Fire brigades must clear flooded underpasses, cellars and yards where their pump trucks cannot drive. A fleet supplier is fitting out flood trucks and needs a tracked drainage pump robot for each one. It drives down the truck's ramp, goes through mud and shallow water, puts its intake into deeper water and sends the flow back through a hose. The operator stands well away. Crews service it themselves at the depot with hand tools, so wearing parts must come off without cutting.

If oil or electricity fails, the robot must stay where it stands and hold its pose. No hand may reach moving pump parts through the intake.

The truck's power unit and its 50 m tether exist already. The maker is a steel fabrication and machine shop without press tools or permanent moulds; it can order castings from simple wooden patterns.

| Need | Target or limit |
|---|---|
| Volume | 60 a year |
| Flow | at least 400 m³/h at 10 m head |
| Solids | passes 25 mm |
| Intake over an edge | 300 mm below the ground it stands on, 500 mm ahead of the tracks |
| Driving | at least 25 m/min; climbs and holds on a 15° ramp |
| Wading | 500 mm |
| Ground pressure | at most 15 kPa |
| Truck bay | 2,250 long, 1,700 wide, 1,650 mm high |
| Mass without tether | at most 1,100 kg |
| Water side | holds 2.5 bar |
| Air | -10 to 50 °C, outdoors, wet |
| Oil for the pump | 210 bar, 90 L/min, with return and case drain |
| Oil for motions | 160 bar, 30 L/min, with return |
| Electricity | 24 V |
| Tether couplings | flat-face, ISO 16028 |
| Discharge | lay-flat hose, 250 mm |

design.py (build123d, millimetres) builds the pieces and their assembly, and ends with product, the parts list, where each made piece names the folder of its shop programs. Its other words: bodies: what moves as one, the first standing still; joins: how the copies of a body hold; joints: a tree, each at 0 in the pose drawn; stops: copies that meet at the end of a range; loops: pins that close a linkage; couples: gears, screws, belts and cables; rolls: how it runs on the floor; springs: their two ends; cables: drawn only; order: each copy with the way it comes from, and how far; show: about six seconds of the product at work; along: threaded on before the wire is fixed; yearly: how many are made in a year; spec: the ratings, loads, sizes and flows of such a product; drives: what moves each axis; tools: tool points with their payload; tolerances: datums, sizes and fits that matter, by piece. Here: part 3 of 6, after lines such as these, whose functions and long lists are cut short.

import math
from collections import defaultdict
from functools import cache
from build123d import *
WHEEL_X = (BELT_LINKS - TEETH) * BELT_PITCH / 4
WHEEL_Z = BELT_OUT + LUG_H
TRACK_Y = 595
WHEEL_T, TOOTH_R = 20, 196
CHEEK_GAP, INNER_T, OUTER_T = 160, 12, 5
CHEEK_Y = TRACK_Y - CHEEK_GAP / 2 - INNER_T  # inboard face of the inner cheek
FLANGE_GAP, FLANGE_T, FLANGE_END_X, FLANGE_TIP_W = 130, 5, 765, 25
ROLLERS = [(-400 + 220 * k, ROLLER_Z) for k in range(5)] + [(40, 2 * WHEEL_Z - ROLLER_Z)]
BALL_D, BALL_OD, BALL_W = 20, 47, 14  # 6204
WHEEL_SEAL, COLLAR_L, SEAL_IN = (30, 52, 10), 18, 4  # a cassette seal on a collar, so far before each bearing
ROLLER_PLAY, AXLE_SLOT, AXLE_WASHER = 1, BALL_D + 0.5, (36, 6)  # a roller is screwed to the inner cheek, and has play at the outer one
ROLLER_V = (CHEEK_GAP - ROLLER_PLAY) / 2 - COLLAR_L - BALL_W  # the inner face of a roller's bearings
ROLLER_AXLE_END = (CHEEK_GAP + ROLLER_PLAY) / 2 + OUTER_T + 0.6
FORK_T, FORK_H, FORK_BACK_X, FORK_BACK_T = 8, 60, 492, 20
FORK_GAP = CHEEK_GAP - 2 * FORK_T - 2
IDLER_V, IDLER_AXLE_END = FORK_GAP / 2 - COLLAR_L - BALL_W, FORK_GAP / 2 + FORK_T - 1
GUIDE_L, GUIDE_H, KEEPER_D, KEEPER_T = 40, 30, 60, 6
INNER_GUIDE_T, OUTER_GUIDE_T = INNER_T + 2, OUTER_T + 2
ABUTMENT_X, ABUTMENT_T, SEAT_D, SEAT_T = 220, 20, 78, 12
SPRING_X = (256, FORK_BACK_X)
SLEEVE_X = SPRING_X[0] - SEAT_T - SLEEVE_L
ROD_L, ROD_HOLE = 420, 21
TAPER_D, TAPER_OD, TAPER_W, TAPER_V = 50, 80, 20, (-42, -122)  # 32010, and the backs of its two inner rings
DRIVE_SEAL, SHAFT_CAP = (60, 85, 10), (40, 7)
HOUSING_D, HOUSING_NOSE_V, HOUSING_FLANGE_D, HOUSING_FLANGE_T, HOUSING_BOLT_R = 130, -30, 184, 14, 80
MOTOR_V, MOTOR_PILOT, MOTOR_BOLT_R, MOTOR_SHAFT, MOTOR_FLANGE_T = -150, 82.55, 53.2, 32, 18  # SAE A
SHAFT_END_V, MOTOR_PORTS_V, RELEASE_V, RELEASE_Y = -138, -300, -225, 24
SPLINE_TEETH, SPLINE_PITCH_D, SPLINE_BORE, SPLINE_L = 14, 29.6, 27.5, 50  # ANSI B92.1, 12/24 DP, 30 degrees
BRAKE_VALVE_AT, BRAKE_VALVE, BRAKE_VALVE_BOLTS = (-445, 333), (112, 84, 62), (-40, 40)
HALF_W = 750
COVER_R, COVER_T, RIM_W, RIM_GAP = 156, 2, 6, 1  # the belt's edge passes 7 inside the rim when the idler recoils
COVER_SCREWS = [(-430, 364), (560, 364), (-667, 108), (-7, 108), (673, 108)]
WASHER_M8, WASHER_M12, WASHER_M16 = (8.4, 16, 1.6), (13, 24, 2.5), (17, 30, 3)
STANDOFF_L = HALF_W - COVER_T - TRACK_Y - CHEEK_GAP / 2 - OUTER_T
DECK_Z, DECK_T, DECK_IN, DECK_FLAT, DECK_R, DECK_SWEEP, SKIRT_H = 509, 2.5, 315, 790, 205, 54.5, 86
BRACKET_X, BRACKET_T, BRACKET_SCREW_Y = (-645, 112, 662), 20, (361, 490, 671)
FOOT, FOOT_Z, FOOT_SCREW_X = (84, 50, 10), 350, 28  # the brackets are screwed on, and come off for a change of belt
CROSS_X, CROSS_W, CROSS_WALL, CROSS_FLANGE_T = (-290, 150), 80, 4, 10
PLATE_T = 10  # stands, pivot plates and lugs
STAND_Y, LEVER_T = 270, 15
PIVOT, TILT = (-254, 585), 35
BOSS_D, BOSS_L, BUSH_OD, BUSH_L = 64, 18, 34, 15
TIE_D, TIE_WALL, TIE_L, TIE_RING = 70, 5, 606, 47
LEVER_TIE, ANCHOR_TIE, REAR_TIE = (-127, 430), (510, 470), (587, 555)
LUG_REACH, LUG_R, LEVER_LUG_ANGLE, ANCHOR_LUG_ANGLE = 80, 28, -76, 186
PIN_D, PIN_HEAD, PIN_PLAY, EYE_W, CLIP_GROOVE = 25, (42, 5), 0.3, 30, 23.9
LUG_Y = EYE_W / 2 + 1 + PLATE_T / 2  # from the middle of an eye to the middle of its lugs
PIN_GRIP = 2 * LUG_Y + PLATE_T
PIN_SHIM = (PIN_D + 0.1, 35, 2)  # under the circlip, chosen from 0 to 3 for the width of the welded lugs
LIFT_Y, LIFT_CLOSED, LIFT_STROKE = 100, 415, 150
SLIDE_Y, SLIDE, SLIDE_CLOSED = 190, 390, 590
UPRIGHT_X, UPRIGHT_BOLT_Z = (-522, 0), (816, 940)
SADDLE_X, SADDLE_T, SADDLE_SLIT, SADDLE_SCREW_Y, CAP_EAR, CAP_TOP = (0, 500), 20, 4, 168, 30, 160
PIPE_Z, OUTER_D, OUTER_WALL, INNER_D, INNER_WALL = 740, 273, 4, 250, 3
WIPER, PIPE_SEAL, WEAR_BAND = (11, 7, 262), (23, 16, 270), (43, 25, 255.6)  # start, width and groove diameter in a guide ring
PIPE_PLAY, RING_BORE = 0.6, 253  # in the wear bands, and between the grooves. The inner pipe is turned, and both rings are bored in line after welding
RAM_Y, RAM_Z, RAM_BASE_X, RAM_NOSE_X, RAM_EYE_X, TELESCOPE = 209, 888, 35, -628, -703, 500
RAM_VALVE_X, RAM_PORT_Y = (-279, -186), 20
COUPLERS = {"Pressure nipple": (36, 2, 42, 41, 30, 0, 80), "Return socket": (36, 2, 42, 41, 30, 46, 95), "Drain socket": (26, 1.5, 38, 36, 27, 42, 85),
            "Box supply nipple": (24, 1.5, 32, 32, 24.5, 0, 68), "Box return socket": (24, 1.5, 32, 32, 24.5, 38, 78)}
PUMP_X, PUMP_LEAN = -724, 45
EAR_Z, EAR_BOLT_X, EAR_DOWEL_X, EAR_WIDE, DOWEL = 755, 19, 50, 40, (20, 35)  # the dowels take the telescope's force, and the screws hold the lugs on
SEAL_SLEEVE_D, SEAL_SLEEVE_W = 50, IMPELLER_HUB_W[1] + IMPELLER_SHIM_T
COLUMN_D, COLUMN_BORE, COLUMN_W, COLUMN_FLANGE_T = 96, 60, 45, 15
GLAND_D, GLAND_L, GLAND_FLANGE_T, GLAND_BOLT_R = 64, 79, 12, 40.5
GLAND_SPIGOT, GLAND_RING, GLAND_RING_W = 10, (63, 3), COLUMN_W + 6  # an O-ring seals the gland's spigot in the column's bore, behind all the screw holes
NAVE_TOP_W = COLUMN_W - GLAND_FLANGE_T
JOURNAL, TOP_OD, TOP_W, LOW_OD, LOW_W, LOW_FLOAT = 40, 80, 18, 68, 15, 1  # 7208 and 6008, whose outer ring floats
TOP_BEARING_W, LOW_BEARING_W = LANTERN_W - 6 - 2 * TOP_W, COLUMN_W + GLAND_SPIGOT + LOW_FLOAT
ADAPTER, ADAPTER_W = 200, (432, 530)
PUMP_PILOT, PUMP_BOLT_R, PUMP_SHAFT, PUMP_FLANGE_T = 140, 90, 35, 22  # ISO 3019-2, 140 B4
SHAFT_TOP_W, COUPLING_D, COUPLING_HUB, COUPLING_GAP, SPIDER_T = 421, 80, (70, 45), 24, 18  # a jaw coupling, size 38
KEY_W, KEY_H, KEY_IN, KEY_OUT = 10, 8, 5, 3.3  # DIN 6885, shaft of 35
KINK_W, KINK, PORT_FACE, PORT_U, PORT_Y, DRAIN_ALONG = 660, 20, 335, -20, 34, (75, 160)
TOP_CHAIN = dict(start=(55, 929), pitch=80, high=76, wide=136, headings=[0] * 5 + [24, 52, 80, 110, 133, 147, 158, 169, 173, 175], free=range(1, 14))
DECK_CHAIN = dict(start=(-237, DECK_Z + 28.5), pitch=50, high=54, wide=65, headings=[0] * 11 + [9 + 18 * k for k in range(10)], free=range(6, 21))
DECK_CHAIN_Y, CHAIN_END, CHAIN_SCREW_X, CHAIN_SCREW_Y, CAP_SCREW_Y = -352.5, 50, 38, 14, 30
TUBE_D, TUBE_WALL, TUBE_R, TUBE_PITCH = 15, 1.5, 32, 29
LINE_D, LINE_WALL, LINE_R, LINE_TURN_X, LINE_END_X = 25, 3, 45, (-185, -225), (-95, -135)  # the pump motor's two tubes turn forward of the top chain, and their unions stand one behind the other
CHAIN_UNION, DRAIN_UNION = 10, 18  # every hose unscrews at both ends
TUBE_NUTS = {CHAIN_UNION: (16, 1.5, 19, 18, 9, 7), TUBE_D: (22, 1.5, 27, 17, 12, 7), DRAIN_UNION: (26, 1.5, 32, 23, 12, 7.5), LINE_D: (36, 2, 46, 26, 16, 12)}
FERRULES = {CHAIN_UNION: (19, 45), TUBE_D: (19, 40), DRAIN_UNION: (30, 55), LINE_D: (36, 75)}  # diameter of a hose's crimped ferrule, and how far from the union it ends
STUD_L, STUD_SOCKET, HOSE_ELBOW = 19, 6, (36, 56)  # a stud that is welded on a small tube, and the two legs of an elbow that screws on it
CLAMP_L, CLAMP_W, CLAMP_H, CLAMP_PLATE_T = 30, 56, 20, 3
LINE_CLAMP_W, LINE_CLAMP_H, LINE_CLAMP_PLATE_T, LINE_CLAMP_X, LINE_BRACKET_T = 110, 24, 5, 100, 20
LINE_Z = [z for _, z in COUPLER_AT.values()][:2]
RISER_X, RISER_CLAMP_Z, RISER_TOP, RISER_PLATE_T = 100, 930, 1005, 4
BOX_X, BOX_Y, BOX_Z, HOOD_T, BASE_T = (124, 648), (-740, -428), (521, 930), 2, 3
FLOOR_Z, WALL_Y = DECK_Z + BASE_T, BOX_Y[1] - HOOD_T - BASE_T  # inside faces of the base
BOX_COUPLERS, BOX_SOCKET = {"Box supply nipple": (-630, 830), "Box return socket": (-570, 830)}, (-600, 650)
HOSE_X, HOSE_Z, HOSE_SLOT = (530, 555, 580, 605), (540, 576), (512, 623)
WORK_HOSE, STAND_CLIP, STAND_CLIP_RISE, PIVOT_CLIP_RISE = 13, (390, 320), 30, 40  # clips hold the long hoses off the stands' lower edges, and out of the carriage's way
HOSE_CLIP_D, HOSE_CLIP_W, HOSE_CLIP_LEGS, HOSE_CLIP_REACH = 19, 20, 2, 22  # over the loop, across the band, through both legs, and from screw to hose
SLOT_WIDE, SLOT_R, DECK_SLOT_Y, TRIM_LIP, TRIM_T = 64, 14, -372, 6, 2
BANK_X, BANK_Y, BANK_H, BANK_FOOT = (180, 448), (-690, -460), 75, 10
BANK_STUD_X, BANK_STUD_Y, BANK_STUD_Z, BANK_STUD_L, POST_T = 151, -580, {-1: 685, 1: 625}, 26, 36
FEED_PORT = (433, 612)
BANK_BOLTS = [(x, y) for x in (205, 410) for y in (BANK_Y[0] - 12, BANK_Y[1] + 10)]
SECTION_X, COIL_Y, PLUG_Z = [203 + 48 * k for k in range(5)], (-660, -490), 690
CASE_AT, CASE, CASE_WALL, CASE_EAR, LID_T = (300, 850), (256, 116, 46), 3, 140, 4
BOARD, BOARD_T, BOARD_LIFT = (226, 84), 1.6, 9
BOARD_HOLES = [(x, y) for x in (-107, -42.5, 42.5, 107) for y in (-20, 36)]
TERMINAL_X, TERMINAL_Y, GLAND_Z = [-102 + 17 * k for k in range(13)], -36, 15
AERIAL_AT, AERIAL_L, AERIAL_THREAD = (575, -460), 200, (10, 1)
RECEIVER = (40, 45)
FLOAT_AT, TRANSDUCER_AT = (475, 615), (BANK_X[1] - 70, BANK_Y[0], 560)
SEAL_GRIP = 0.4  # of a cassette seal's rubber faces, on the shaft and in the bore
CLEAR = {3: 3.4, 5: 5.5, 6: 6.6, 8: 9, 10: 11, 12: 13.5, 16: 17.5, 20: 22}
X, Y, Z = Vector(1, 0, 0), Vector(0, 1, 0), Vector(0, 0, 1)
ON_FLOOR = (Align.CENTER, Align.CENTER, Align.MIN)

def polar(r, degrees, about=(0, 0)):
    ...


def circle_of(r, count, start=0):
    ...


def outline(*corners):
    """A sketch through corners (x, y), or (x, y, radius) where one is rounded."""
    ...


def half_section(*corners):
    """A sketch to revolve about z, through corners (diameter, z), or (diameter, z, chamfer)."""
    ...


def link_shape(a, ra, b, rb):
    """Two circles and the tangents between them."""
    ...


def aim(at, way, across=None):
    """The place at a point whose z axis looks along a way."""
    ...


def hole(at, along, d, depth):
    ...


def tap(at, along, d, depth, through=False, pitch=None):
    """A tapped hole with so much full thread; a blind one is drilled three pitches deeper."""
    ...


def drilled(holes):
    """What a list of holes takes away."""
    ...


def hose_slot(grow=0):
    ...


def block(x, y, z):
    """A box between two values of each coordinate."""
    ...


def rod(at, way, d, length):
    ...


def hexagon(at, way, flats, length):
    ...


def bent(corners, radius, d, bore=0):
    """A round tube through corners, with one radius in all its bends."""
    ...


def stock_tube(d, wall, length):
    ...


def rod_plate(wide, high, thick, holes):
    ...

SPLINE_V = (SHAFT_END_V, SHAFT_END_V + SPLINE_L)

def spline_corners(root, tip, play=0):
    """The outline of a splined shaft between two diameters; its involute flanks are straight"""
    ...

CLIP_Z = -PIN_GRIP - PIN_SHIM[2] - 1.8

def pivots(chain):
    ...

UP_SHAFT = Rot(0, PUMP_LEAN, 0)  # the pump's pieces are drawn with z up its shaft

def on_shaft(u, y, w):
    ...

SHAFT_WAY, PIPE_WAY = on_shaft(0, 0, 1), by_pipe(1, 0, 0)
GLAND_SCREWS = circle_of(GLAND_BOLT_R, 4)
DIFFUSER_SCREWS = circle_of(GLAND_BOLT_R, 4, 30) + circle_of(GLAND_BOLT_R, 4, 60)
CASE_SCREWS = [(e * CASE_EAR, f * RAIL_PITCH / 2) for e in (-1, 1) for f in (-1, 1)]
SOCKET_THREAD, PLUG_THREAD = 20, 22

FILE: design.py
# ================================================================ bought: fasteners, bearings and seals
@cache
def make_screw(standard, d, length):
    with BuildPart() as screw:
        revolve(half_section((0, -length), (d, -length, min(0.6, 0.12 * d)), (d, 0), (0, 0)), Axis.Z)
        if standard == "ISO4017":
            flats, high = {8: (13, 5.3), 10: (16, 6.4), 12: (18, 7.5), 16: (24, 10)}[d]
            with BuildSketch():
                RegularPolygon(flats / 2, 6, major_radius=False)
            extrude(amount=high)
            return screw.part
        if standard == "ISO4762":
            wide, key, high = {3: (5.5, 2.5), 4: (7, 3), 5: (8.5, 4), 6: (10, 5), 8: (13, 6), 10: (16, 8), 12: (18, 10)}[d] + (d,)
            revolve(half_section((0, 0), (wide, 0), (wide, high, d / 10), (0, high)), Axis.Z)
        elif standard == "ISO7380":
            wide, key, high = {6: (10.5, 4, 3.3), 8: (14, 5, 4.4)}[d]
            revolve(half_section((0, 0), (wide, 0), (wide, 0.15 * high), (0.8 * wide, 0.6 * high), (0.45 * wide, high), (0, high)), Axis.Z)
        else:  # set screw
            key, high = d / 2, 0
        with BuildSketch(Plane.XY.offset(high)):
            RegularPolygon(key / 2, 6, major_radius=False)
        extrude(amount=-0.35 * d, mode=Mode.SUBTRACT)
    return screw.part


@cache
def make_nut(d):
    flats, high, over = {8: (13, 6.8, 9.2), 12: (18, 10.8, 14.4), 20: (30, 18, 24)}[d]
    with BuildPart() as nut:
        with BuildSketch():
            RegularPolygon(flats / 2, 6, major_radius=False)
        extrude(amount=high)
        Cylinder(0.45 * flats, over, align=ON_FLOOR)
        Cylinder(d / 2, over, align=ON_FLOOR, mode=Mode.SUBTRACT)
    return nut.part


@cache
def make_plain_nut(d, flats, high, pilot=0):
    with BuildPart() as nut:
        with BuildSketch():
            RegularPolygon(flats / 2, 6, major_radius=False)
        extrude(amount=high)
        if pilot:
            add(rod((0, 0, 0), -Z, pilot - 0.1, d / 8))
        Cylinder(d / 2, 3 * high, mode=Mode.SUBTRACT)
    return nut.part


@cache
def make_oil_plug():  # DIN 906, M10 x 1
    with BuildPart() as plug:
        revolve(half_section((0, -8), (10, -8, 0.6), (10, 0, 0.6), (0, 0)), Axis.Z)
        with BuildSketch():
            RegularPolygon(2.5, 6, major_radius=False)
        extrude(amount=-4, mode=Mode.SUBTRACT)
    return plug.part


@cache
def make_grease_nipple():  # DIN 71412 A, M6
    with BuildPart() as nipple:
        revolve(half_section((0, -5.5), (6, -5.5, 0.6), (6, 3), (4.9, 4.4), (4.9, 5.8), (6.5, 6.8), (6.5, 7.9), (3.2, 10.5), (0, 10.5)), Axis.Z)
        add(hexagon((0, 0, 0), Z, 7, 3))
    return nipple.part


@cache
def make_shaft_cap():
    d, high = SHAFT_CAP
    with BuildPart() as cap:
        revolve(half_section((0, high), (d, high, 0.5), (d, 0, 1), (d - 5, 0), (d - 5, high - 2), (0, high - 2)), Axis.Z)
    return cap.part


@cache
def make_tension_rod():
    with BuildPart() as stud:
        revolve(half_section((0, -ROD_L), (20, -ROD_L, 0.6), (20, 0), (0, 0)), Axis.Z)
    return stud.part


@cache
def make_slotted_nut(d, od, high):  # DIN 981
    with BuildPart() as nut:
        revolve(half_section((d, 0), (od, 0, 3), (od, high, 0.5), (d, high)), Axis.Z)
        with PolarLocations(od / 2, 4):
            Box(5, 6, high, align=ON_FLOOR, mode=Mode.SUBTRACT)
    return nut.part


@cache
def make_key(wide, high, long):  # DIN 6885 A
    with BuildPart() as key:
        with BuildSketch():
            SlotOverall(long, wide)
        extrude(amount=high)
    return key.part


@cache
def make_circlip():  # DIN 471, 25 x 1.2
    inner = CLIP_GROOVE / 2
    with BuildPart() as clip:
        with BuildSketch():
            with Locations((0, 0.6)):
                Circle(inner + 2.4)
            with Locations((0, -inner - 1)):
                RectangleRounded(12.2, 6, 1)
            Circle(inner, mode=Mode.SUBTRACT)
            Rectangle(4.2, 2 * inner, align=(Align.CENTER, Align.MAX), mode=Mode.SUBTRACT)
        extrude(amount=1.2)
    return clip.part


@cache
def make_ring(bore, od, wide):
    return stock_tube(od, (od - bore) / 2, wide)


@cache
def make_o_ring(bore, cord):
    with BuildPart() as ring:
        Torus((bore + cord) / 2, cord / 2)
    return ring.part


@cache
def make_cassette_seal(d, od, wide):  # its lips run on a sleeve of its own, behind a labyrinth at +z; both are one piece here
    maze, d, od = d + 0.6 * (od - d), d - SEAL_GRIP, od + SEAL_GRIP
    with BuildPart() as seal:
        revolve(half_section((d, 0, 0.5), (od, 0, 0.6), (od, wide), (maze + 1.6, wide), (maze + 1.6, wide - 3), (maze, wide - 3), (maze, wide), (d, wide)), Axis.Z)
    return seal.part


@cache
def make_pipe_seal():
    _, wide, od = PIPE_SEAL
    with BuildPart() as seal:  # a U-cup, its lips drawn free
        revolve(half_section((INNER_D + PIPE_PLAY + 0.6, 0), (od - 0.4, 0), (od + 1.6, wide - 3), (od - 4, wide - 0.2), (od - 10, wide - 8), (INNER_D + 4, wide - 0.2),
                             (INNER_D - 2.4, wide - 3)), Axis.Z)
    return seal.part


@cache
def make_pipe_wiper():
    _, wide, od = WIPER
    with BuildPart() as wiper:  # its lip, drawn free, points to -z
        revolve(half_section((INNER_D - 1.2, 0), (INNER_D + 1, 0), (INNER_D + 5, 2), (INNER_D + 5, 0), (od, 0), (od, wide - 0.2), (INNER_D + 1.6, wide - 0.2), (INNER_D + 1.6, 3.5)), Axis.Z)
    return wiper.part


CONE_APEX, CONE_ANGLE, ROLLER_LEAN = -120, 15.75, 14.25


def cone_d(z, angle):
    return 2 * (z - CONE_APEX) * math.tan(math.radians(angle))


@cache
def make_taper_cup():
    with BuildPart() as cup:
        revolve(half_section((cone_d(0, CONE_ANGLE) + 0.1, 0), (TAPER_OD, 0, 1), (TAPER_OD, 15.5), (cone_d(15.5, CONE_ANGLE) + 0.1, 15.5)), Axis.Z)
    return cup.part


@cache
def make_taper_cone():
    race, taper = 2 * ROLLER_LEAN - CONE_ANGLE, math.tan(math.radians(CONE_ANGLE - ROLLER_LEAN))
    with BuildPart() as cone:
        revolve(half_section((TAPER_D, 0), (cone_d(0, race) + 0.4, 0), (cone_d(16.5, race) + 0.4, 16.5), (66, 16.5), (66, TAPER_W), (TAPER_D, TAPER_W, 1)), Axis.Z)
        with Locations(*[Rot(0, 0, 15 * k) * Pos(0, 0, CONE_APEX) * Rot(0, ROLLER_LEAN, 0) * Pos(0, 0, 127) for k in range(24)]):
            Cone(127 * taper, 139.5 * taper, 12.5, align=ON_FLOOR)
    return cone.part


@cache
def make_ball_outer(od, wide):
    pitch, ball = (JOURNAL + od) / 4, 0.15 * (od - JOURNAL)
    with BuildPart() as ring:
        add(make_ring(2 * pitch + ball, od, wide))
        with Locations((0, 0, wide / 2)):
            Torus(pitch, ball + 0.05, mode=Mode.SUBTRACT)
    return ring.part


@cache
def make_ball_inner(od, wide):
    pitch, ball = (JOURNAL + od) / 4, 0.15 * (od - JOURNAL)
    with BuildPart() as ring:
        add(make_ring(JOURNAL, 2 * pitch - ball, wide))
        with Locations((0, 0, wide / 2)), PolarLocations(pitch, 12, 15):
            Sphere(ball)
    return ring.part


GLAND_W = COLUMN_W - GLAND_L


@cache
def make_seal_gland():
    nose, spigot, groove = COLUMN_W + GLAND_SPIGOT, LOW_OD - 0.05, GLAND_RING[0]
    with BuildPart() as gland:
        revolve(half_section((52, GLAND_W), (GLAND_D, GLAND_W, 2), (GLAND_D, NAVE_TOP_W), (COLUMN_D - 2, NAVE_TOP_W, 1), (COLUMN_D - 2, COLUMN_W), (spigot, COLUMN_W),
                             (spigot, GLAND_RING_W - 2), (groove, GLAND_RING_W - 2), (groove, GLAND_RING_W + 2), (spigot, GLAND_RING_W + 2), (spigot, nose, 0.5), (60, nose), (60, nose - 1),
                             (52, nose - 1), (52, COLUMN_W - 5), (58.2, COLUMN_W - 5), (58.2, GLAND_W + 5), (52, GLAND_W + 5)), Axis.Z)
        add(drilled([hole((*p, COLUMN_W), -Z, CLEAR[6], GLAND_FLANGE_T) for p in GLAND_SCREWS + DIFFUSER_SCREWS]), mode=Mode.SUBTRACT)
    return gland.part


@cache
def make_seal_sleeve():
    with BuildPart() as sleeve:  # its two faces run on the gland's seats
        revolve(half_section((JOURNAL, SEAL_SLEEVE_W), (SEAL_SLEEVE_D, SEAL_SLEEVE_W), (SEAL_SLEEVE_D, GLAND_W + 5), (57, GLAND_W + 5), (57, COLUMN_W - 5), (47, COLUMN_W - 5),
                             (47, LOW_BEARING_W), (JOURNAL, LOW_BEARING_W)), Axis.Z)
    return sleeve.part

SET_SCREW_AT, JAW_BORE = (0, -COUPLING_HUB[0] / 2, 15), 48
COUPLING_TAPS = [tap(SET_SCREW_AT, Y, 8, (COUPLING_HUB[0] - PUMP_SHAFT) / 2 + 2, True)]


def sectors(count, start, bore):
    """Sixteenths of the coupling's face, outside a bore."""
    with BuildSketch() as flat:
        with PolarLocations(0, count, start):
            Polygon((0, 0), polar(COUPLING_D, -360 / 32), polar(COUPLING_D, 360 / 32), align=None)
        Circle(COUPLING_D / 2, mode=Mode.INTERSECT)
        Circle(bore / 2, mode=Mode.SUBTRACT)
    return flat.sketch


@cache
def make_coupling_hub():
    d, long = COUPLING_HUB
    with BuildPart() as hub:
        revolve(half_section((PUMP_SHAFT, 0, 1), (d, 0, 1), (d, long - 8), (COUPLING_D, long - 8), (COUPLING_D, long), (PUMP_SHAFT, long)), Axis.Z)
        extrude(Plane.XY.offset(long) * sectors(4, 22.5, JAW_BORE), (COUPLING_GAP + SPIDER_T) / 2)
        add(block((0, PUMP_SHAFT / 2 + KEY_OUT), (-KEY_W / 2, KEY_W / 2), (0, long)), mode=Mode.SUBTRACT)
        add(drilled(COUPLING_TAPS), mode=Mode.SUBTRACT)
    return hub.part


@cache
def make_coupling_spider():
    with BuildPart() as spider:
        add(make_ring(38, JAW_BORE - 0.4, COUPLING_GAP))
        extrude(Plane.XY.offset((COUPLING_GAP - SPIDER_T) / 2) * sectors(8, 0, JAW_BORE - 4), SPIDER_T)
    return spider.part


@cache
def make_dowel():  # ISO 2338
    d, long = DOWEL
    with BuildPart() as pin:
        revolve(half_section((0, 0), (d, 0, 2), (d, long, 2), (0, long)), Axis.Z)
    return pin.part


# ================================================================ bought: motors, cylinders and valves
@cache
def make_track_motor():
    back = MOTOR_V - MOTOR_FLANGE_T
    with BuildPart() as motor:
        revolve(half_section((0, MOTOR_V - 200), (80, MOTOR_V - 200, 5), (80, back), (HOUSING_D, back, 2), (HOUSING_D, MOTOR_V), (MOTOR_PILOT, MOTOR_V), (MOTOR_PILOT, MOTOR_V + 6, 0.8), (0, MOTOR_V + 6)), Axis.Z)
        for start, long in ((back - 30, 55), (back - 90, 75)):  # the brake, then the gear set
            with BuildSketch(Plane.XY.offset(start)):
                RectangleRounded(86, 86, 14)
            extrude(amount=-long)
        for e in (-1, 1):
            add(rod((40, 26 * e, MOTOR_PORTS_V), X, 24, 22))
        add(rod((36, RELEASE_Y, RELEASE_V), X, 16, 20))  # the brake's port
        add(drilled([hole((*p, MOTOR_V), -Z, CLEAR[12], MOTOR_FLANGE_T) for p in circle_of(MOTOR_BOLT_R, 4)]), mode=Mode.SUBTRACT)
        add(motor_shaft(MOTOR_SHAFT, MOTOR_V + 6, 1, 0.1), mode=Mode.SUBTRACT)
    return motor.part


def motor_shaft(d, face, way, play=0):
    """The part of a motor's shaft that lies in its case, behind the face."""
    with BuildPart() as shaft:
        revolve(half_section(*[(size, face - way * z) for size, z in ((0, 0), (d + play, 0), (d + play, 14 - play), (d + 16 + play, 14 - play), (d + 16 + play, 60 + play), (0, 60 + play))]), Axis.Z)
    return shaft.part


def keyed_shaft(d, face, way, long):
    with BuildPart() as shaft:
        add(motor_shaft(d, face, way))
        revolve(half_section((0, face), (d - 0.02, face), (d - 0.02, face + way * long, 1), (0, face + way * long)), Axis.Z)
        with BuildSketch(Plane.YZ.offset(d / 2 - KEY_IN)), Locations((0, face + way * (long - 26))):
            SlotOverall(44, KEY_W - 0.02, rotation=90)
        extrude(amount=KEY_H)
    return shaft.part


@cache
def make_track_motor_shaft():
    face, tip = MOTOR_V + 6, MOTOR_SHAFT - 0.8
    with BuildPart() as shaft:
        extrude(Plane.XY.offset(SHAFT_END_V - 1) * outline(*spline_corners(SPLINE_BORE - 0.6, tip, 0.04)), SPLINE_L + 1)
        revolve(half_section((0, face), (tip + 1, face), (tip + 1, SPLINE_V[1], 3), (0, SPLINE_V[1])), Axis.Z, mode=Mode.INTERSECT)
        add(rod((0, 0, face), Z, MOTOR_SHAFT, SHAFT_END_V - 1 - face))
        add(motor_shaft(MOTOR_SHAFT, face, 1))
    return shaft.part


BARREL = Pos(0, 0, KINK_W) * Rot(0, KINK, 0)  # the bent axis of the pump motor
CHAIN_BRACKET_U = 42
FLUSH_PORTS = [(Vector(102, -20, 585), X), (Vector(20, 102, 585), Y)]


def on_barrel(u, y, along):
    return (BARREL * Pos(u, y, along)).position


BARREL_WAY = on_barrel(0, 0, 1) - on_barrel(0, 0, 0)
BARREL_UP = on_barrel(-1, 0, 0) - on_barrel(0, 0, 0)
PUMP_MOTOR_TAPS = ([tap(on_barrel(PORT_U, e * PORT_Y, PORT_FACE), -BARREL_WAY, 27, 16, pitch=2) for e in (-1, 1)]
                   + [tap(on_barrel(CHAIN_BRACKET_U, e * CAP_SCREW_Y, PORT_FACE), -BARREL_WAY, 8, 18) for e in (-1, 1)]
                   + [tap(on_barrel(-94, 0, along), -BARREL_UP, 18, 12, pitch=1.5) for along in DRAIN_ALONG])


@cache
def make_pump_motor():
    face = ADAPTER_W[1]
    with BuildPart() as motor:
        for at, r in ((Pos(0, 0, face + PUMP_FLANGE_T), 76), (Pos(0, 0, 606), 80), (Pos(1, 0, KINK_W) * Rot(0, KINK / 2, 0), 86), (BARREL * Pos(0, 0, 54), 88),
                      (BARREL * Pos(0, 0, 108), 88)):
            with BuildSketch(at):
                Circle(r)
        loft()
        for p in circle_of(PUMP_BOLT_R, 4, 45):  # room for a socket on each screw
            add(rod((*p, face), Z, 27, 110), mode=Mode.SUBTRACT)
        with BuildSketch(Plane.XY.offset(face)):
            RectangleRounded(166, 166, 18)
        extrude(amount=PUMP_FLANGE_T)
        add(rod((0, 0, face), -Z, PUMP_PILOT - 0.05, 20))
        with Locations(BARREL):
            add(Solid.revolve(half_section((0, 108), (176, 108), (176, 200, 1), (168, 200), (168, 205), (184, 205, 2), (184, 238, 5), (0, 238)).face(), 360, Axis.Z))
        with BuildSketch(BARREL * Pos(0, 0, 238)):  # the port plate
            RectangleRounded(124, 150, 8)
        extrude(amount=PORT_FACE - 238)
        for along, d in zip(DRAIN_ALONG, (36, 30)):
            add(rod(on_barrel(-80, 0, along), BARREL_UP, d, 14))
        for at, way in FLUSH_PORTS:
            add(rod(at, -way, 26, 34))
        add(drilled(PUMP_MOTOR_TAPS + [hole((*p, face), Z, CLEAR[12], PUMP_FLANGE_T) for p in circle_of(PUMP_BOLT_R, 4, 45)]), mode=Mode.SUBTRACT)
        add(motor_shaft(PUMP_SHAFT, face - 20, -1, 0.1), mode=Mode.SUBTRACT)
    return motor.part


@cache
def make_pump_motor_shaft():
    return keyed_shaft(PUMP_SHAFT, ADAPTER_W[1] - 20, -1, 65)


@cache
def make_case_relief():  # a cartridge in the second drain port, which vents through its key socket
    with BuildPart() as valve:
        revolve(half_section((0, -10), (18, -10), (18, 0), (30, 0), (30, 5, 1), (0, 5)), Axis.Z)
        add(hexagon((0, 0, 5), -Z, 8, 6), mode=Mode.SUBTRACT)
    return valve.part


def hose_end_points(rise, angle, run):
    return Vector(0, 0, rise), Vector(math.sin(math.radians(angle)), 0, math.cos(math.radians(angle))), run


PORT_END, DRAIN_END = hose_end_points(42, 28, 105), hose_end_points(62, 80, 85)


@cache
def make_hose_end(thread, tube, ferrule, drain):
    """A swivel elbow with its crimped ferrule; the stud points to -z."""
    corner, way, run = DRAIN_END if drain else PORT_END
    with BuildPart() as end:
        add(bent([(0, 0, 8), corner, corner + way * (run - 40)], 1.6 * tube, tube))
        add(rod((0, 0, 0), -Z, thread, 10))
        with BuildSketch():
            RegularPolygon(thread / 2 + 3, 6, major_radius=False)
        extrude(amount=22)
        add(rod(corner + way * (run - 48), way, ferrule, 48))
    return end.part


def eye(x, d, way):
    """A cylinder's eye at x, with its neck toward a way."""
    with BuildPart() as end:
        with BuildSketch(Plane.XZ), Locations((x, 0)):
            Circle(d / 2)
            with Locations((way * (d / 4 + 3), 0)):
                Rectangle(d / 2 + 6, 34)
            Circle((PIN_D + 0.2) / 2, mode=Mode.SUBTRACT)
        extrude(amount=EYE_W / 2, both=True)
    return end.part


def barrel(bore, stem, base, nose, stroke, valve):
    """A welded barrel along -x from base to nose, with its lock valve and feed tubes on top."""
    r = bore / 2 + 5
    with BuildPart() as tube:
        add(rod((base, 0, 0), -X, 2 * r, base - nose))
        add(rod((nose, 0, 0), X, 2 * r + 4, 32))  # the gland nut
        add(block(valve, (-24, 24), (r - 8, r + 44)))
        for x in (base - 50, nose + 50):
            add(rod((x, 0, r - 8), Z, 24, 36))
        add(rod((base - 50, 0, r + 17), -X, 12, base - nose - 100))
        add(rod((base - 22, 0, 0), -X, bore, stroke + 40), mode=Mode.SUBTRACT)
        add(rod((base - 22, 0, 0), -X, stem + 0.1, base - nose), mode=Mode.SUBTRACT)
    return tube.part


def piston_rod(bore, stem, base, end, eye_d):
    with BuildPart() as piston:
        add(rod((base - 22, 0, 0), -X, bore - 0.1, 40))
        add(rod((base - 30, 0, 0), -X, stem, base - 30 - end - eye_d / 2 - 4))
        add(eye(end, eye_d, 1))
    return piston.part


LIFT_VALVE_X, SLIDE_VALVE_X = (-220, -150), (-440, -360)


@cache
def make_lift_barrel():
    with BuildPart() as unit:
        add(barrel(50, 30, -30, 45 - LIFT_CLOSED, LIFT_STROKE, LIFT_VALVE_X))
        add(eye(0, 50, -1))
    return unit.part


@cache
def make_lift_rod():
    return piston_rod(50, 30, -30, -LIFT_CLOSED, 50)


@cache
def make_slide_barrel():
    with BuildPart() as unit:
        add(barrel(40, 25, -30, 40 - SLIDE_CLOSED, SLIDE, SLIDE_VALVE_X))
        add(eye(0, 50, -1))
    return unit.part


@cache
def make_slide_rod():
    return piston_rod(40, 25, -30, -SLIDE_CLOSED, 50)


RAM_PORTS = [Vector(RAM_VALVE_X[1], e * RAM_PORT_Y, RISER_TOP - RAM_Z) for e in (-1, 1)]
RAM_TAPS = [tap((x, e * 30, z - RAM_Z), -e * Y, 16, 26, True) for x in UPRIGHT_X for z in UPRIGHT_BOLT_Z for e in (-1, 1)]


@cache
def make_telescope_barrel():
    top = RISER_TOP - RAM_Z
    with BuildPart() as unit:
        for x in UPRIGHT_X:  # welded mounting blocks
            add(block((x - 17, x + 17), (-30, 30), (UPRIGHT_BOLT_Z[0] - RAM_Z - 16, UPRIGHT_BOLT_Z[1] - RAM_Z + 16)))
        add(rod((RAM_BASE_X, 0, 0), -X, 56, RAM_BASE_X - RAM_NOSE_X), mode=Mode.SUBTRACT)
        add(barrel(50, 30, RAM_BASE_X, RAM_NOSE_X, TELESCOPE, RAM_VALVE_X))
        add(block((RAM_VALVE_X[0] + 8, RAM_VALVE_X[1] - 8), (-30, 30), (62, 80)))  # the valve's head, with two plugs and two elbows
        for port in RAM_PORTS:
            add(hexagon((RAM_VALVE_X[0] + 24, port.Y, 80), Z, 14, 7))
            add(hexagon((port.X - 26, port.Y, 80), Z, 17, 8))
            add(rod((port.X - 26, port.Y, 80), Z, 14, top - 80))
            add(rod(port, -X, TUBE_NUTS[TUBE_D][0], 36))
            add(rod(port, -X, TUBE_D, TUBE_NUTS[TUBE_D][5]), mode=Mode.SUBTRACT)
        for x, way in ((RAM_VALVE_X[0], -X), (RAM_VALVE_X[1], X), (RAM_BASE_X - 62, -X), (RAM_NOSE_X + 62, X)):  # the feed tubes' nuts
            add(hexagon((x, 0, 47), way, 19, 16))
        add(drilled(RAM_TAPS), mode=Mode.SUBTRACT)
    return unit.part


@cache
def make_telescope_rod():
    return piston_rod(50, 30, RAM_BASE_X, RAM_EYE_X, 62)


BRAKE_PORTS = [(e * BRAKE_VALVE[0] / 2, f * 22, 40) for e in (-1, 1) for f in (-1, 1)]


@cache
def make_brake_valve():
    with BuildPart() as valve:
        with BuildSketch():
            RectangleRounded(*BRAKE_VALVE[:2], 12)
        extrude(amount=BRAKE_VALVE[2])
        for port in BRAKE_PORTS:
            add(rod(port, (port[0], 0, 0), 22, 24))
        add(rod((0, 0, BRAKE_VALVE[2]), Z, 16, 12))  # to the brake
        for x in (-22, 22):  # the cartridges' heads, with their adjusters
            head = (x, BRAKE_VALVE[1] / 2, BRAKE_VALVE[2] / 2)
            add(hexagon(head, Y, 24, 8))
            add(rod(head, Y, 13, 13))
        add(drilled([hole((x, 0, 0), Z, CLEAR[8], BRAKE_VALVE[2]) for x in BRAKE_VALVE_BOLTS]), mode=Mode.SUBTRACT)
    return valve.part


WORK_PORT_Y = [BOX_Y[1] - 87 - (HOSE_Z[1] - HOSE_Z[0]) * k for k in range(len(HOSE_X))]
BANK_STUDS = [Vector(BANK_STUD_X, BANK_STUD_Y, z) for z in BANK_STUD_Z.values()]
BANK_TAPS = [tap(TRANSDUCER_AT, Y, 14, 12, pitch=1.5)]


@cache
def make_valve_bank():
    top = FLOOR_Z + BANK_H
    with BuildPart() as bank:
        add(block(BANK_X, BANK_Y, (FLOOR_Z, top)))
        add(block((BANK_X[0] + 10, BANK_X[1] - 20), (BANK_Y[0] - 22, BANK_Y[1] + 20), (FLOOR_Z, FLOOR_Z + BANK_FOOT)))
        for x in SECTION_X:
            add(block((x - 23, x + 23), (COIL_Y[0] + 40, COIL_Y[1] - 40), (top, top + 56)))
            add(rod((x, COIL_Y[0] - 26, top + 32), Y, 44, COIL_Y[1] - COIL_Y[0] + 52))
            for y in COIL_Y:
                add(block((x - 14, x + 14), (y - 14, y + 14), (top + 40, PLUG_Z)))  # the coil's plug
        face = BANK_STUD_Y - BANK_STUD_L
        add(block((BANK_STUD_X - POST_T / 2, BANK_X[0]), (face - POST_T, face), (FLOOR_Z, top)))
        add(block((BANK_STUD_X - POST_T / 2, BANK_STUD_X + POST_T / 2), (face - POST_T, face), (top, BANK_STUD_Z[-1] + POST_T / 2)))
        for port in [(BANK_X[1], y, z) for y in WORK_PORT_Y for z in HOSE_Z]:
            add(rod(port, X, 20, 12))
        for y, _ in BOX_COUPLERS.values():
            add(rod((FEED_PORT[0], y, top), Z, 28, FEED_PORT[1] - top))
        for end in BANK_STUDS:
            add(rod(end, -Y, TUBE_NUTS[TUBE_D][0], BANK_STUD_L))
            add(hexagon((end.X, face, end.Z), Y, 24, 10))
            add(rod(end, -Y, TUBE_D, TUBE_NUTS[TUBE_D][5]), mode=Mode.SUBTRACT)
        add(drilled(BANK_TAPS + [hole((*p, FLOOR_Z), Z, CLEAR[8], BANK_FOOT) for p in BANK_BOLTS]), mode=Mode.SUBTRACT)
    return bank.part


@cache
def make_coupler(name):
    thread, _, tail, flats, nose, sleeve, long = COUPLERS[name]
    bore, body = thread / 2, flats - 3
    front = [(body, 26), (sleeve, 26, 1), (sleeve, long, 2), (nose + 0.2, long), (nose + 0.2, long - 2)] if sleeve else [(body, long - 24, 3), (nose, long - 24), (nose, long, 1)]
    with BuildPart() as coupler:
        revolve(half_section((bore, -tail), (thread, -tail, 1), (thread, 0), (body, 0), *front, (0, front[-1][1]), (0, 20), (bore, 20)), Axis.Z)
        with BuildSketch():
            RegularPolygon(flats / 2, 6, major_radius=False)
            Circle(bore / 2, mode=Mode.SUBTRACT)
        extrude(amount=14)
        if thread == TUBE_NUTS[LINE_D][0]:
            add(rod((0, 0, -tail), Z, LINE_D, TUBE_NUTS[LINE_D][5]), mode=Mode.SUBTRACT)
    return coupler.part


@cache
def make_tube_nut(tube):  # with its cutting ring; the tube ends at z = 0
    thread, _, flats, long, deep, inside = TUBE_NUTS[tube]
    with BuildPart() as nut:
        add(hexagon((0, 0, deep - inside), -Z, flats, long))
        add(rod((0, 0, -inside), Z, thread, deep), mode=Mode.SUBTRACT)
        Cylinder(tube / 2, 2 * long, mode=Mode.SUBTRACT)
    return nut.part


@cache
def make_weld_stud():  # the tube ends at z = 0
    thread, _, flats, _, deep, _ = TUBE_NUTS[CHAIN_UNION]
    with BuildPart() as fitting:
        add(hexagon((0, 0, -STUD_SOCKET), Z, flats, STUD_SOCKET + STUD_L - deep - 2))
        Cylinder(thread / 2, STUD_L, align=ON_FLOOR)
        revolve(half_section((0, -STUD_SOCKET), (TUBE_D, -STUD_SOCKET), (TUBE_D, 0), (8, 0), (8, STUD_L - 7), (CHAIN_UNION + 2, STUD_L), (0, STUD_L)), Axis.Z, mode=Mode.SUBTRACT)
    return fitting.part


@cache
def make_male_hose_end():  # takes a large tube and its nut; the tube ends at z = 0
    (thread, *_, inside), (d, long) = TUBE_NUTS[LINE_D], FERRULES[LINE_D]
    with BuildPart() as end:
        revolve(half_section((LINE_D, -inside), (thread, -inside, 1), (thread, 20), (d - 6, 20), (d - 6, 24), (d, 24), (d, long, 1), (0, long), (0, 0), (LINE_D, 0)), Axis.Z)
        add(hexagon((0, 0, 7), Z, 41, 13))
    return end.part


def ferrule_end(size, elbow=False):
    """Where and which way the hose leaves an end with a swivel nut."""
    cone = -TUBE_NUTS[size][5]
    return ((HOSE_ELBOW[1], 0, cone - HOSE_ELBOW[0]), X) if elbow else ((0, 0, cone - FERRULES[size][1]), -Z)


@cache
def make_swivel_end(size, elbow=False):  # a hose's end, with the nut of a tube of that size
    cone, (d, long), (mouth, way) = (0, 0, -TUBE_NUTS[size][5]), FERRULES[size], ferrule_end(size, elbow)
    with BuildPart() as end:
        add(make_tube_nut(size))
        add(bent([cone, (0, 0, mouth[2]), mouth], 1.6 * size, size) if elbow else rod(cone, way, size, long))
        add(rod(mouth, -way, d, long - 13))
    return end.part


@cache
def make_edge_trim():
    with BuildPart() as trim:
        extrude(hose_slot(TRIM_LIP), DECK_T / 2 + TRIM_T, both=True)
        extrude(hose_slot(TRIM_LIP + 1) - hose_slot(), DECK_T / 2, both=True, mode=Mode.SUBTRACT)
        extrude(hose_slot(-TRIM_T), DECK_T / 2 + TRIM_T, both=True, mode=Mode.SUBTRACT)
    return trim.part


@cache
def make_tether_socket():
    with BuildPart() as socket:
        revolve(half_section((0, -16), (SOCKET_THREAD, -16, 1), (SOCKET_THREAD, 0), (PLUG_THREAD, 0), (PLUG_THREAD, 20, 0.6), (16, 20), (16, 8), (0, 8)), Axis.Z)
        add(hexagon((0, 0, 0), Z, 27, 6))
        add(block((6.5, 8.5), (-1, 1), (8, 20)))  # the key
    return socket.part


PLUG_L = 75


@cache
def make_tether_plug():  # with its coupling nut
    with BuildPart() as plug:
        revolve(half_section((PLUG_THREAD, 9), (30, 9, 1), (30, 30, 1), (24, 30), (24, PLUG_L - 15), (15, PLUG_L), (0, PLUG_L), (0, 20), (PLUG_THREAD, 20)), Axis.Z)
    return plug.part


@cache
def make_transducer():
    with BuildPart() as sensor:
        revolve(half_section((0, -10), (14, -10), (14, 0), (22, 0), (22, 22, 2), (0, 22)), Axis.Z)
    return sensor.part


@cache
def make_radio_receiver():  # its neck stands up through the hood
    (d, high), neck = RECEIVER, AERIAL_THREAD[0]
    with BuildPart() as receiver:
        revolve(half_section((0, -high - 20), (15, -high - 20), (15, -high), (d, -high, 2), (d, 0, 1), (neck, 0), (neck, HOOD_T + 8, 0.6), (0, HOOD_T + 8)), Axis.Z)
    return receiver.part


@cache
def make_whip_aerial():
    neck = AERIAL_THREAD[0]
    with BuildPart() as aerial:
        revolve(half_section((0, 10), (neck, 10), (neck, 0), (15, 0), (15, 12), (11, 16), (9, 50), (5, 58), (4, AERIAL_L, 1), (0, AERIAL_L)), Axis.Z)
    return aerial.part


@cache
def make_tube_plug():
    bore = TIE_D - 2 * TIE_WALL
    ribs = [c for z in (-3, -7, -11) for c in ((bore - 1, z), (bore + 0.8, z), (bore - 1, z - 2))]
    with BuildPart() as plug:
        revolve(half_section((0, 2), (TIE_D - 2, 2, 1), (TIE_D - 2, 0), (bore - 1, 0), *ribs, (bore - 1, -14), (bore - 4, -14), (bore - 4, 0.5), (0, 0.5)), Axis.Z)
    return plug.part


@cache
def make_float_switch():
    with BuildPart() as switch:
        add(block((-10, 10), (10, 42), (0, 5)))
        add(block((-10, 10), (10, 16), (0, 34)))
        add(rod((0, 24, 22), -Y, 8, 52))
        add(rod((0, 4, 22), -Y, 26, 26))
        add(rod((0, 30, 0), Z, CLEAR[5], 5), mode=Mode.SUBTRACT)
    return switch.part


LID_SCREWS = [(e * (CASE[0] / 2 - 6), f * (CASE[1] / 2 - 6)) for e in (-1, 1) for f in (-1, 1)]
CASE_TAPS = [tap((*p, BOARD_LIFT), -Z, 3, 7, True) for p in BOARD_HOLES] + [tap((*p, CASE[2]), -Z, 4, 12) for p in LID_SCREWS]


@cache
def make_board_case():
    long, wide, high = CASE
    with BuildPart() as case:
        with BuildSketch():
            RectangleRounded(long, wide, 6)
        extrude(amount=high)
        with BuildSketch(Plane.XY.offset(CASE_WALL)):
            Rectangle(long - 2 * CASE_WALL, wide - 2 * CASE_WALL)
            with Locations(*LID_SCREWS):
                Circle(5.5, mode=Mode.SUBTRACT)
        extrude(amount=high, mode=Mode.SUBTRACT)
        with Locations(*[(x, y, 0) for x, y in BOARD_HOLES]):
            Cylinder(3.3, BOARD_LIFT, align=ON_FLOOR)
        with Locations(*CASE_SCREWS):
            Box(26, 18, 5, align=ON_FLOOR)
            Cylinder(CLEAR[5] / 2, 5, align=ON_FLOOR, mode=Mode.SUBTRACT)
        for x in TERMINAL_X:  # glands
            add(rod((x, -wide / 2, GLAND_Z), -Y, 15, 16))
        add(drilled(CASE_TAPS + [hole((x, -wide / 2 - 16, GLAND_Z), Y, 9 if x == TERMINAL_X[-1] else 6, 20) for x in TERMINAL_X]), mode=Mode.SUBTRACT)
    return case.part


@cache
def make_case_lid():
    with BuildPart() as lid:
        with BuildSketch():
            RectangleRounded(*CASE[:2], 6)
            with Locations(*LID_SCREWS):
                Circle(4.5 / 2, mode=Mode.SUBTRACT)
        extrude(amount=LID_T)
    return lid.part


CLAMPS = {"Tube clamp": (TUBE_D, TUBE_PITCH, CLAMP_W, CLAMP_H, CLAMP_PLATE_T, 8), "Line clamp": (LINE_D, LINE_Z[0] - LINE_Z[1], LINE_CLAMP_W, LINE_CLAMP_H, LINE_CLAMP_PLATE_T, 10)}


@cache
def make_clamp_half(kind):  # DIN 3015
    tube, pitch, wide, high, _, screw = CLAMPS[kind]
    with BuildPart() as half:
        Box(CLAMP_L, wide, high - 0.3, align=ON_FLOOR)
        for e in (-1, 1):
            add(rod((-CLAMP_L / 2, e * pitch / 2, high), X, tube, CLAMP_L), mode=Mode.SUBTRACT)
        Cylinder(CLEAR[screw] / 2, high, align=ON_FLOOR, mode=Mode.SUBTRACT)
    return half.part


@cache
def make_clamp_cover(kind):
    _, _, wide, _, thick, screw = CLAMPS[kind]
    return rod_plate(CLAMP_L, wide, thick, [hole((0, 0, 0), Z, CLEAR[screw], thick)])


@cache
def make_hose_clip():  # DIN 3016; the hose runs along x. Band and rubber lining are one piece here
    with BuildPart() as clip:
        with BuildSketch():
            Circle(HOSE_CLIP_W / 2)
            Rectangle(HOSE_CLIP_W, HOSE_CLIP_REACH, align=(Align.CENTER, Align.MAX))
            Circle(WASHER_M8[0] / 2, mode=Mode.SUBTRACT)
        extrude(amount=HOSE_CLIP_LEGS)
        with BuildSketch(Plane.YZ), Locations((-HOSE_CLIP_REACH, HOSE_CLIP_D / 2)):
            Circle(HOSE_CLIP_D / 2)
            Circle(WORK_HOSE / 2, mode=Mode.SUBTRACT)
        extrude(amount=HOSE_CLIP_W / 2, both=True)
    return clip.part


# ================================================================ bought: drag chains
PUMP = Pos(PUMP_X, 0, PIPE_Z) * UP_SHAFT


END_T = 4


def chain_sizes(chain):
    """The radius of a link's ends, the thickness of each leaf of its side plates, and the diameter of its pins."""
    return chain["high"] / 2, chain["wide"] / 24, round(chain["pitch"] / 3)


def leaves(chain, shape, outer):
    """A leaf of both side plates, from its shape in x and z."""
    t, half = chain_sizes(chain)[1], chain["wide"] / 2
    with BuildPart() as pair:
        for e in (-1, 1):
            with BuildSketch(Plane.XZ.offset(e * (half - t * (0.5 if outer else 1.5)))):
                add(shape)
            extrude(amount=t / 2, both=True)
    return pair.part


def chain_link(chain, bars):
    """The outer leaves hold the pins at the origin; the inner ones turn on the next link's pins."""
    (r, t, pin), pitch = chain_sizes(chain), chain["pitch"]
    with BuildSketch() as leaf:
        Circle(r)
        Rectangle(pitch - r / 3, 2 * r, align=(Align.MIN, Align.CENTER))
        with Locations((pitch, 0)):
            Circle(r + 0.5, mode=Mode.SUBTRACT)
        Circle(pin / 2, mode=Mode.SUBTRACT)
    with BuildPart() as link:
        add(leaves(chain, leaf.sketch, True))
        add(leaves(chain, Pos(pitch, 0) * Rot(0, 0, 180) * leaf.sketch, False))
        with Locations(*[(pitch / 2, 0, e * (0.9 * r - 1)) for e in bars]):
            Box(0.44 * pitch, chain["wide"] - 4 * t, r / 5)
    return link.part


def chain_pins(chain):
    _, t, pin = chain_sizes(chain)
    return Part([rod((0, e * (chain["wide"] / 2 + 1.5), 0), -e * Y, pin - 0.1, 2 * t + 1.5) for e in (-1, 1)])


def chain_end(chain, pivot, outer, half_foot, screw_y, screw):
    """An end bracket: a foot with two holes about the origin, and two cheeks that reach to the chain's last pivot."""
    r, t, pin = chain_sizes(chain)
    half = chain["wide"] / 2 - (0 if outer else t)
    with BuildSketch() as cheek:
        add(link_shape((0, half_foot + 1), half_foot, pivot, r))
        Rectangle(2 * half_foot, half_foot + 1, align=(Align.CENTER, Align.MIN))
        with Locations(pivot):
            Circle(pin / 2, mode=Mode.SUBTRACT)
    with BuildPart() as end:
        add(block((-half_foot, half_foot), (-half, half), (0, END_T)))
        add(leaves(chain, cheek.sketch, outer))
        add(drilled([hole((0, e * screw_y, 0), Z, CLEAR[screw], END_T) for e in (-1, 1)]), mode=Mode.SUBTRACT)
    return end.part


TOP_CHAIN_FEET = [Pos(SADDLE_X[0], 0, PIPE_Z + CAP_TOP), PUMP * BARREL * Pos(CHAIN_BRACKET_U, 0, PORT_FACE)]


def top_chain_end(k):
    x, z = pivots(TOP_CHAIN)[-k]
    pivot = (TOP_CHAIN_FEET[k].inverse() * Pos(x, 0, z)).position
    return chain_end(TOP_CHAIN, (pivot.X, pivot.Z), k == 1, 12, CAP_SCREW_Y, 8)


@cache
def make_top_chain_link():
    return chain_link(TOP_CHAIN, (-1, 1))


@cache
def make_top_chain_open_link():
    return chain_link(TOP_CHAIN, (1,))


@cache
def make_top_chain_pin_pair():
    return chain_pins(TOP_CHAIN)


@cache
def make_top_chain_fixed_end():
    return top_chain_end(0)


@cache
def make_top_chain_moving_end():
    return top_chain_end(1)


@cache
def make_deck_chain_link():
    return chain_link(DECK_CHAIN, (-1, 1))


@cache
def make_deck_chain_pin_pair():
    return chain_pins(DECK_CHAIN)


@cache
def make_deck_chain_fixed_end():
    (r, t, _), half, foot, middle = chain_sizes(DECK_CHAIN), DECK_CHAIN["wide"] / 2, CHAIN_END - CHAIN_SCREW_X, DECK_CHAIN["start"][1] - DECK_Z
    with BuildSketch() as cheek:
        add(outline((-foot, 0), (CHAIN_SCREW_X - r / 2, 0), (CHAIN_SCREW_X - r / 2, middle + r), (-foot, middle + r, 3)))
        with Locations((CHAIN_SCREW_X, middle)):
            Circle(r + 0.5, mode=Mode.SUBTRACT)
    with BuildPart() as end:
        add(chain_end(DECK_CHAIN, (CHAIN_SCREW_X, middle), False, foot, CHAIN_SCREW_Y, 6))
        add(leaves(DECK_CHAIN, cheek.sketch, True))
        add(block((8, CHAIN_SCREW_X - r / 2), (-half, half), (middle + r - 2, middle + r + 1)))  # the top bar
        for e in (-1, 1):
            with BuildSketch(Plane.XZ.offset(e * half)), Locations((-1, middle)), GridLocations(12, 32, 2, 2):
                Circle(2.5)  # rivet heads
            extrude(amount=e * 1.2)
    return end.part


@cache
def make_deck_chain_moving_end():
    return chain_end(DECK_CHAIN, (CHAIN_SCREW_X, DECK_CHAIN["high"] / 2), True, CHAIN_END - CHAIN_SCREW_X, CHAIN_SCREW_Y, 6)


# ================================================================ where each copy stands, what it moves with, and in what order it goes on
places, bodies, joins, order = defaultdict(list), defaultdict(list, frame=[]), [], []
SIDES = {-1: "left", 1: "right"}


def put(name, place=Location(), body="frame"):
    places[name].append(place)
    bodies[body].append(f"{name}-{len(places[name])}")
    return bodies[body][-1]


def upright(y, thick, x=0, z=0, turn=0):
    """A plate drawn in x and z, with its middle at y."""
    return Pos(x, y + thick / 2, z) * Rot(90, 0, 0) * Rot(0, 0, turn)


def across(x, thick, y=0, z=0, s=1):
    """A plate drawn in y (times s) and z, with its middle at x."""
    return aim((x - s * thick / 2, y, z), s * X, s * Y)


def way_of(place):
    return Plane(place).z_dir


def step(copies, way=None, travel=0, **more):
    copies = [copies] if isinstance(copies, str) else list(copies)
    return {"put": copies, **({"from": way, "travel": travel} if way else {}), **more}


def group(name, steps, way=None, travel=0, **more):
    return [{"group": name, "steps": steps}, step("@" + name, way, travel, **more)]


def screw_size(name):
    """Kind, diameter and length."""
    kind, _, size = name.partition(",")[0].rpartition(" M")
    return kind, *map(int, size.split("x"))


def screws(name, spots, body="frame"):
    """Screws that go in the same way."""
    return step([put(name, at, body) for at in spots], way_of(spots[0]), screw_size(name)[2] + 5)


def nuts(name, spots, body="frame"):
    return step([put(name, at, body) for at in spots], way_of(spots[0]), 25)


def weld_nuts(d, sheet, spots):
    """Nuts that are projection welded to a sheet."""
    copies = [put(f"Weld nut M{d}", at) for at in spots]
    join("weld", sheet, *copies)
    return step(copies, way_of(spots[0]), 20)


def ring_of_screws(name, w, r):
    """Four M12 screws and their washers round the pump shaft, each brought in from its side."""
    out = SHAFT_WAY * (screw_size(name)[2] + 2)
    return [step(put(part, on_pump(w + lift, p), "head"), path=[out, on_shaft(*p, 0) * 1.5]) for p in circle_of(r, 4, 45) for part, lift in (("Washer M12", 0), (name, WASHER_M12[2]))]


def join(kind, first, *others):
    joins.extend([first, other, kind] for other in others)


def bearing(kind, place, outside, inside, housing, shaft, way, travel):
    outer, inner = put(kind + " outer ring", place, outside), put(kind + " inner ring", place, inside)
    for ring, seat in ((outer, housing), (inner, shaft)):
        if seat:  # none for a ring that slides into its place and is shut in there
            join("press", ring, seat)
    return step([outer, inner], way, travel)


def wheel_bearings(at, wheel, pin, v, turning, carrier):
    steps = [step(pin, way_of(at), 180)]
    for end in (at, at * Rot(180, 0, 0)):
        steps.append(bearing("Wheel bearing", end * Pos(0, 0, v), turning, carrier, wheel, None, way_of(end), 50))
        collar, seal = put("Seal collar", end * Pos(0, 0, v + BALL_W), carrier), put("Wheel seal", end * Pos(0, 0, v + BALL_W + SEAL_IN), turning)
        join("press", collar, pin)
        join("press", seal, wheel)  # the room behind it is packed with grease
        steps += [step(collar, way_of(end), 35), step(seal, way_of(end), 30)]
    return steps


def pinned(x, y, z, s, body):
    """A cylinder pin with its head toward s, its shim, its circlip and its grease nipple."""
    at = aim((x, y + s * PIN_GRIP / 2, z), s * Y)
    pin, shim, clip = (put(name, at * Pos(0, 0, z), body) for name, z in (("Cylinder pin", 0), ("Pin shim", -PIN_GRIP - PIN_SHIM[2]), ("Circlip", CLIP_Z + 0.05)))
    return [step(pin, s * Y, 62), step(shim, -s * Y, 10), step(clip, -s * Y, 10), step(put("Grease nipple", at * Pos(0, 0, PIN_HEAD[1]), body), s * Y, 10)]


def lugs(tube, tie, angle, y, body):
    pair = [put("Cylinder lug", upright(y + e * LUG_Y, PLATE_T, *tie, angle), body) for e in (-1, 1)]
    join("weld", tube, *pair)
    return pair


def tie_tube(tie, angle, y, body):
    """A tube with two pairs of lugs, threaded on from the middle outward; MAG fillets."""
    tube = put("Tie tube", aim((tie[0], -TIE_L / 2, tie[1]), Y), body)
    steps = [step(tube)]
    for s in SIDES:
        steps += [step(lug, s * Y, 300) for lug in lugs(tube, tie, angle, s * y, body)[::s]]
    return tube, steps


def tube_plugs(tube, tie, body):
    plugs = [put("Tube plug", aim((tie[0], s * TIE_L / 2, tie[1]), s * Y), body) for s in SIDES]
    join("press", tube, *plugs)
    return [step(plug, s * Y, 25) for s, plug in zip(SIDES, plugs)]


def centre_frame():
    anchor, steps = tie_tube(ANCHOR_TIE, ANCHOR_LUG_ANGLE, LIFT_Y, "frame")
    stands, bosses = [], []
    for s in SIDES:
        stands.append(put("Boom stand", upright(s * STAND_Y, PLATE_T)))
        bosses.append(put("Pivot boss", aim((PIVOT[0], s * (STAND_Y - BOSS_L / 2), PIVOT[1]), s * Y)))
        join("weld", stands[-1], anchor, bosses[-1])
        steps += [step(stands[-1], s * Y, 60), step(bosses[-1], s * Y, 40)]
    for x in CROSS_X:
        tube = put("Cross tube", aim((x, CROSS_FLANGE_T - CHEEK_Y, WHEEL_Z), Y))
        flanges = [put("Cross flange", upright(s * (CHEEK_Y - CROSS_FLANGE_T / 2), CROSS_FLANGE_T, x, WHEEL_Z)) for s in SIDES]
        join("weld", tube, *stands, *flanges)
        steps += [step(tube, Y, 850)] + [step(flange, s * Y, 30) for s, flange in zip(SIDES, flanges)]
    for s, boss in zip(SIDES, bosses):
        bush = put("Pivot bush", upright(s * STAND_Y, BUSH_L, *PIVOT))
        join("press", bush, boss)  # the bush is drawn at the size of its seat, and sold oversize
        steps.append(step(bush, s * Y, 40))
    return steps + tube_plugs(anchor, ANCHOR_TIE, "frame")

def track_frame(s):
    out, middle = s * Y, s * TRACK_Y
    inner = put("Inner cheek", upright(s * (CHEEK_Y + INNER_T / 2), INNER_T))
    outer = put("Outer cheek", upright(middle + s * (CHEEK_GAP + OUTER_T) / 2, OUTER_T))
    top, bottom = (put(name, Pos(0, middle, WHEEL_Z) * Rot(turn, 0, 0) * Pos(0, 0, FLANGE_GAP / 2)) for name, turn in zip(("Right-hand track flange", "Left-hand track flange")[::s], (0, 180)))
    abutment = put("Spring abutment", aim((ABUTMENT_X, middle, WHEEL_Z), X))
    posts = [put("Cover standoff", aim((x, s * (HALF_W - COVER_T - STANDOFF_L), z), out)) for x, z in COVER_SCREWS]
    join("weld", inner, abutment, top, bottom)  # MAG, in a jig; the flanges have unbroken fillets on their outer sides
    join("weld", outer, abutment, top, bottom, *posts)
    return [step(inner), step(abutment, out, 60), step(outer, out, 60), step(top, Z, 120), step(bottom, -Z, 120), step(posts, out, 30)]


def fender_brackets(s):
    steps, out = [], s * Y
    for k, x in enumerate(BRACKET_X, 1):
        seat = aim((x, s * CHEEK_Y, FOOT_Z), -out)
        arm, foot = put("Fender bracket", across(x, BRACKET_T, s=s)), put("Bracket foot", seat)
        join("weld", arm, foot)
        steps += group(f"{SIDES[s]} bracket {k}", [step(arm), step(foot, out, 20)], path=[-out * 52, Z * 150, out * 520])
        steps.append(screws("Hex screw M12x25, thread lock", [seat * Pos(e * FOOT_SCREW_X, 0, FOOT[2]) for e in (-1, 1)]))
    return steps


def rollers(s):
    steps, middle = [], TRACK_Y - ROLLER_PLAY / 2
    for k, (x, z) in enumerate(ROLLERS, 1):
        at, body = aim((x, s * middle, z), Y), f"{SIDES[s]} roller {k}"
        roller = put("Track roller", at, body)
        steps += group(body, [step(roller)] + wheel_bearings(at, roller, put("Roller axle", at), ROLLER_V, body, "frame"), Z if z > WHEEL_Z else -Z, 150)
    for e, y in ((-s, CHEEK_Y), (s, middle + ROLLER_AXLE_END)):
        seats = [aim((x, s * y, z), e * Y) for x, z in ROLLERS]
        steps += [step([put("Axle washer", at) for at in seats], e * Y, 15), screws("Hex screw M10x30, thread lock", [at * Pos(0, 0, AXLE_WASHER[1]) for at in seats])]
    return steps


def idler(s):
    y, fork, wheel = s * TRACK_Y, f"{SIDES[s]} fork", f"{SIDES[s]} idler"
    along = lambda x, way: aim((x, y, WHEEL_Z), way)
    plate, seat = put("Spring plate", along(SPRING_X[0] - SEAT_T, X)), put("Spring seat", along(SPRING_X[0], X))
    join("weld", plate, seat)
    steps = [step(put("Tension sleeve", along(SLEEVE_X, X)), X, 640), step(put("Sleeve nut", along(ABUTMENT_X, -X)), path=[-X * 56, s * Y * 200]),
             *group(f"{SIDES[s]} spring plate", [step(plate), step(seat, X, 30)], X, 560)]
    back = put("Fork back", along(FORK_BACK_X, X), fork)
    legs = [put("Fork leg", upright(y + e * (FORK_GAP + FORK_T) / 2, FORK_T, WHEEL_X, WHEEL_Z), fork) for e in (-1, 1)]
    stem, seat = put("Tension rod", along(FORK_BACK_X + FORK_BACK_T, X), fork), put("Spring seat", along(FORK_BACK_X, -X), fork)
    join("weld", back, stem, seat, *legs)  # the rod is screwed in, and its end plug welded; the legs are welded on a gauge 0.5 wider than the idler, and its screws draw them in
    steps += group(fork, [step(back), step(legs[0], -Y, 30), step(legs[1], Y, 30), step(seat, -X, 30), step(stem, -X, 50),
                          step(put("Recoil spring", along(SPRING_X[0], X), fork), -X, ROD_L)], X, 700)
    steps.append(step(put("Lock nut M20", along(SLEEVE_X, -X), fork), path=[-X * 79, s * Y * 200]))
    at = aim((WHEEL_X, y, WHEEL_Z), s * Y)
    hub, disc = put("Idler hub", at, wheel), put("Idler disc", at * Pos(0, 0, -WHEEL_T / 2), wheel)
    join("weld", hub, disc)
    steps += group(wheel, [step(hub), step(disc, s * Y, 100)] + wheel_bearings(at, hub, put("Idler axle", at, fork), IDLER_V, wheel, fork), X, 300)
    for e, guide, thick, screw in ((-s, "Inner fork guide", INNER_GUIDE_T, "M10x40"), (s, "Outer fork guide", OUTER_GUIDE_T, "M10x35")):
        seat = aim((WHEEL_X, y + e * (FORK_GAP / 2 + FORK_T), WHEEL_Z), e * Y)
        steps += [step(put(guide, seat, fork), e * Y, 30), step(put("Guide keeper", seat * Pos(0, 0, thick), fork), e * Y, 20),
                  screws(f"Hex screw {screw}, thread lock", [seat * Pos(0, 0, thick + KEEPER_T)], fork)]
    return steps


def drive_place(s):
    return aim((-WHEEL_X, s * TRACK_Y, WHEEL_Z), s * Y)


def brake_valve_place(s):
    return aim((BRAKE_VALVE_AT[0], s * CHEEK_Y, BRAKE_VALVE_AT[1]), -s * Y, s * X)
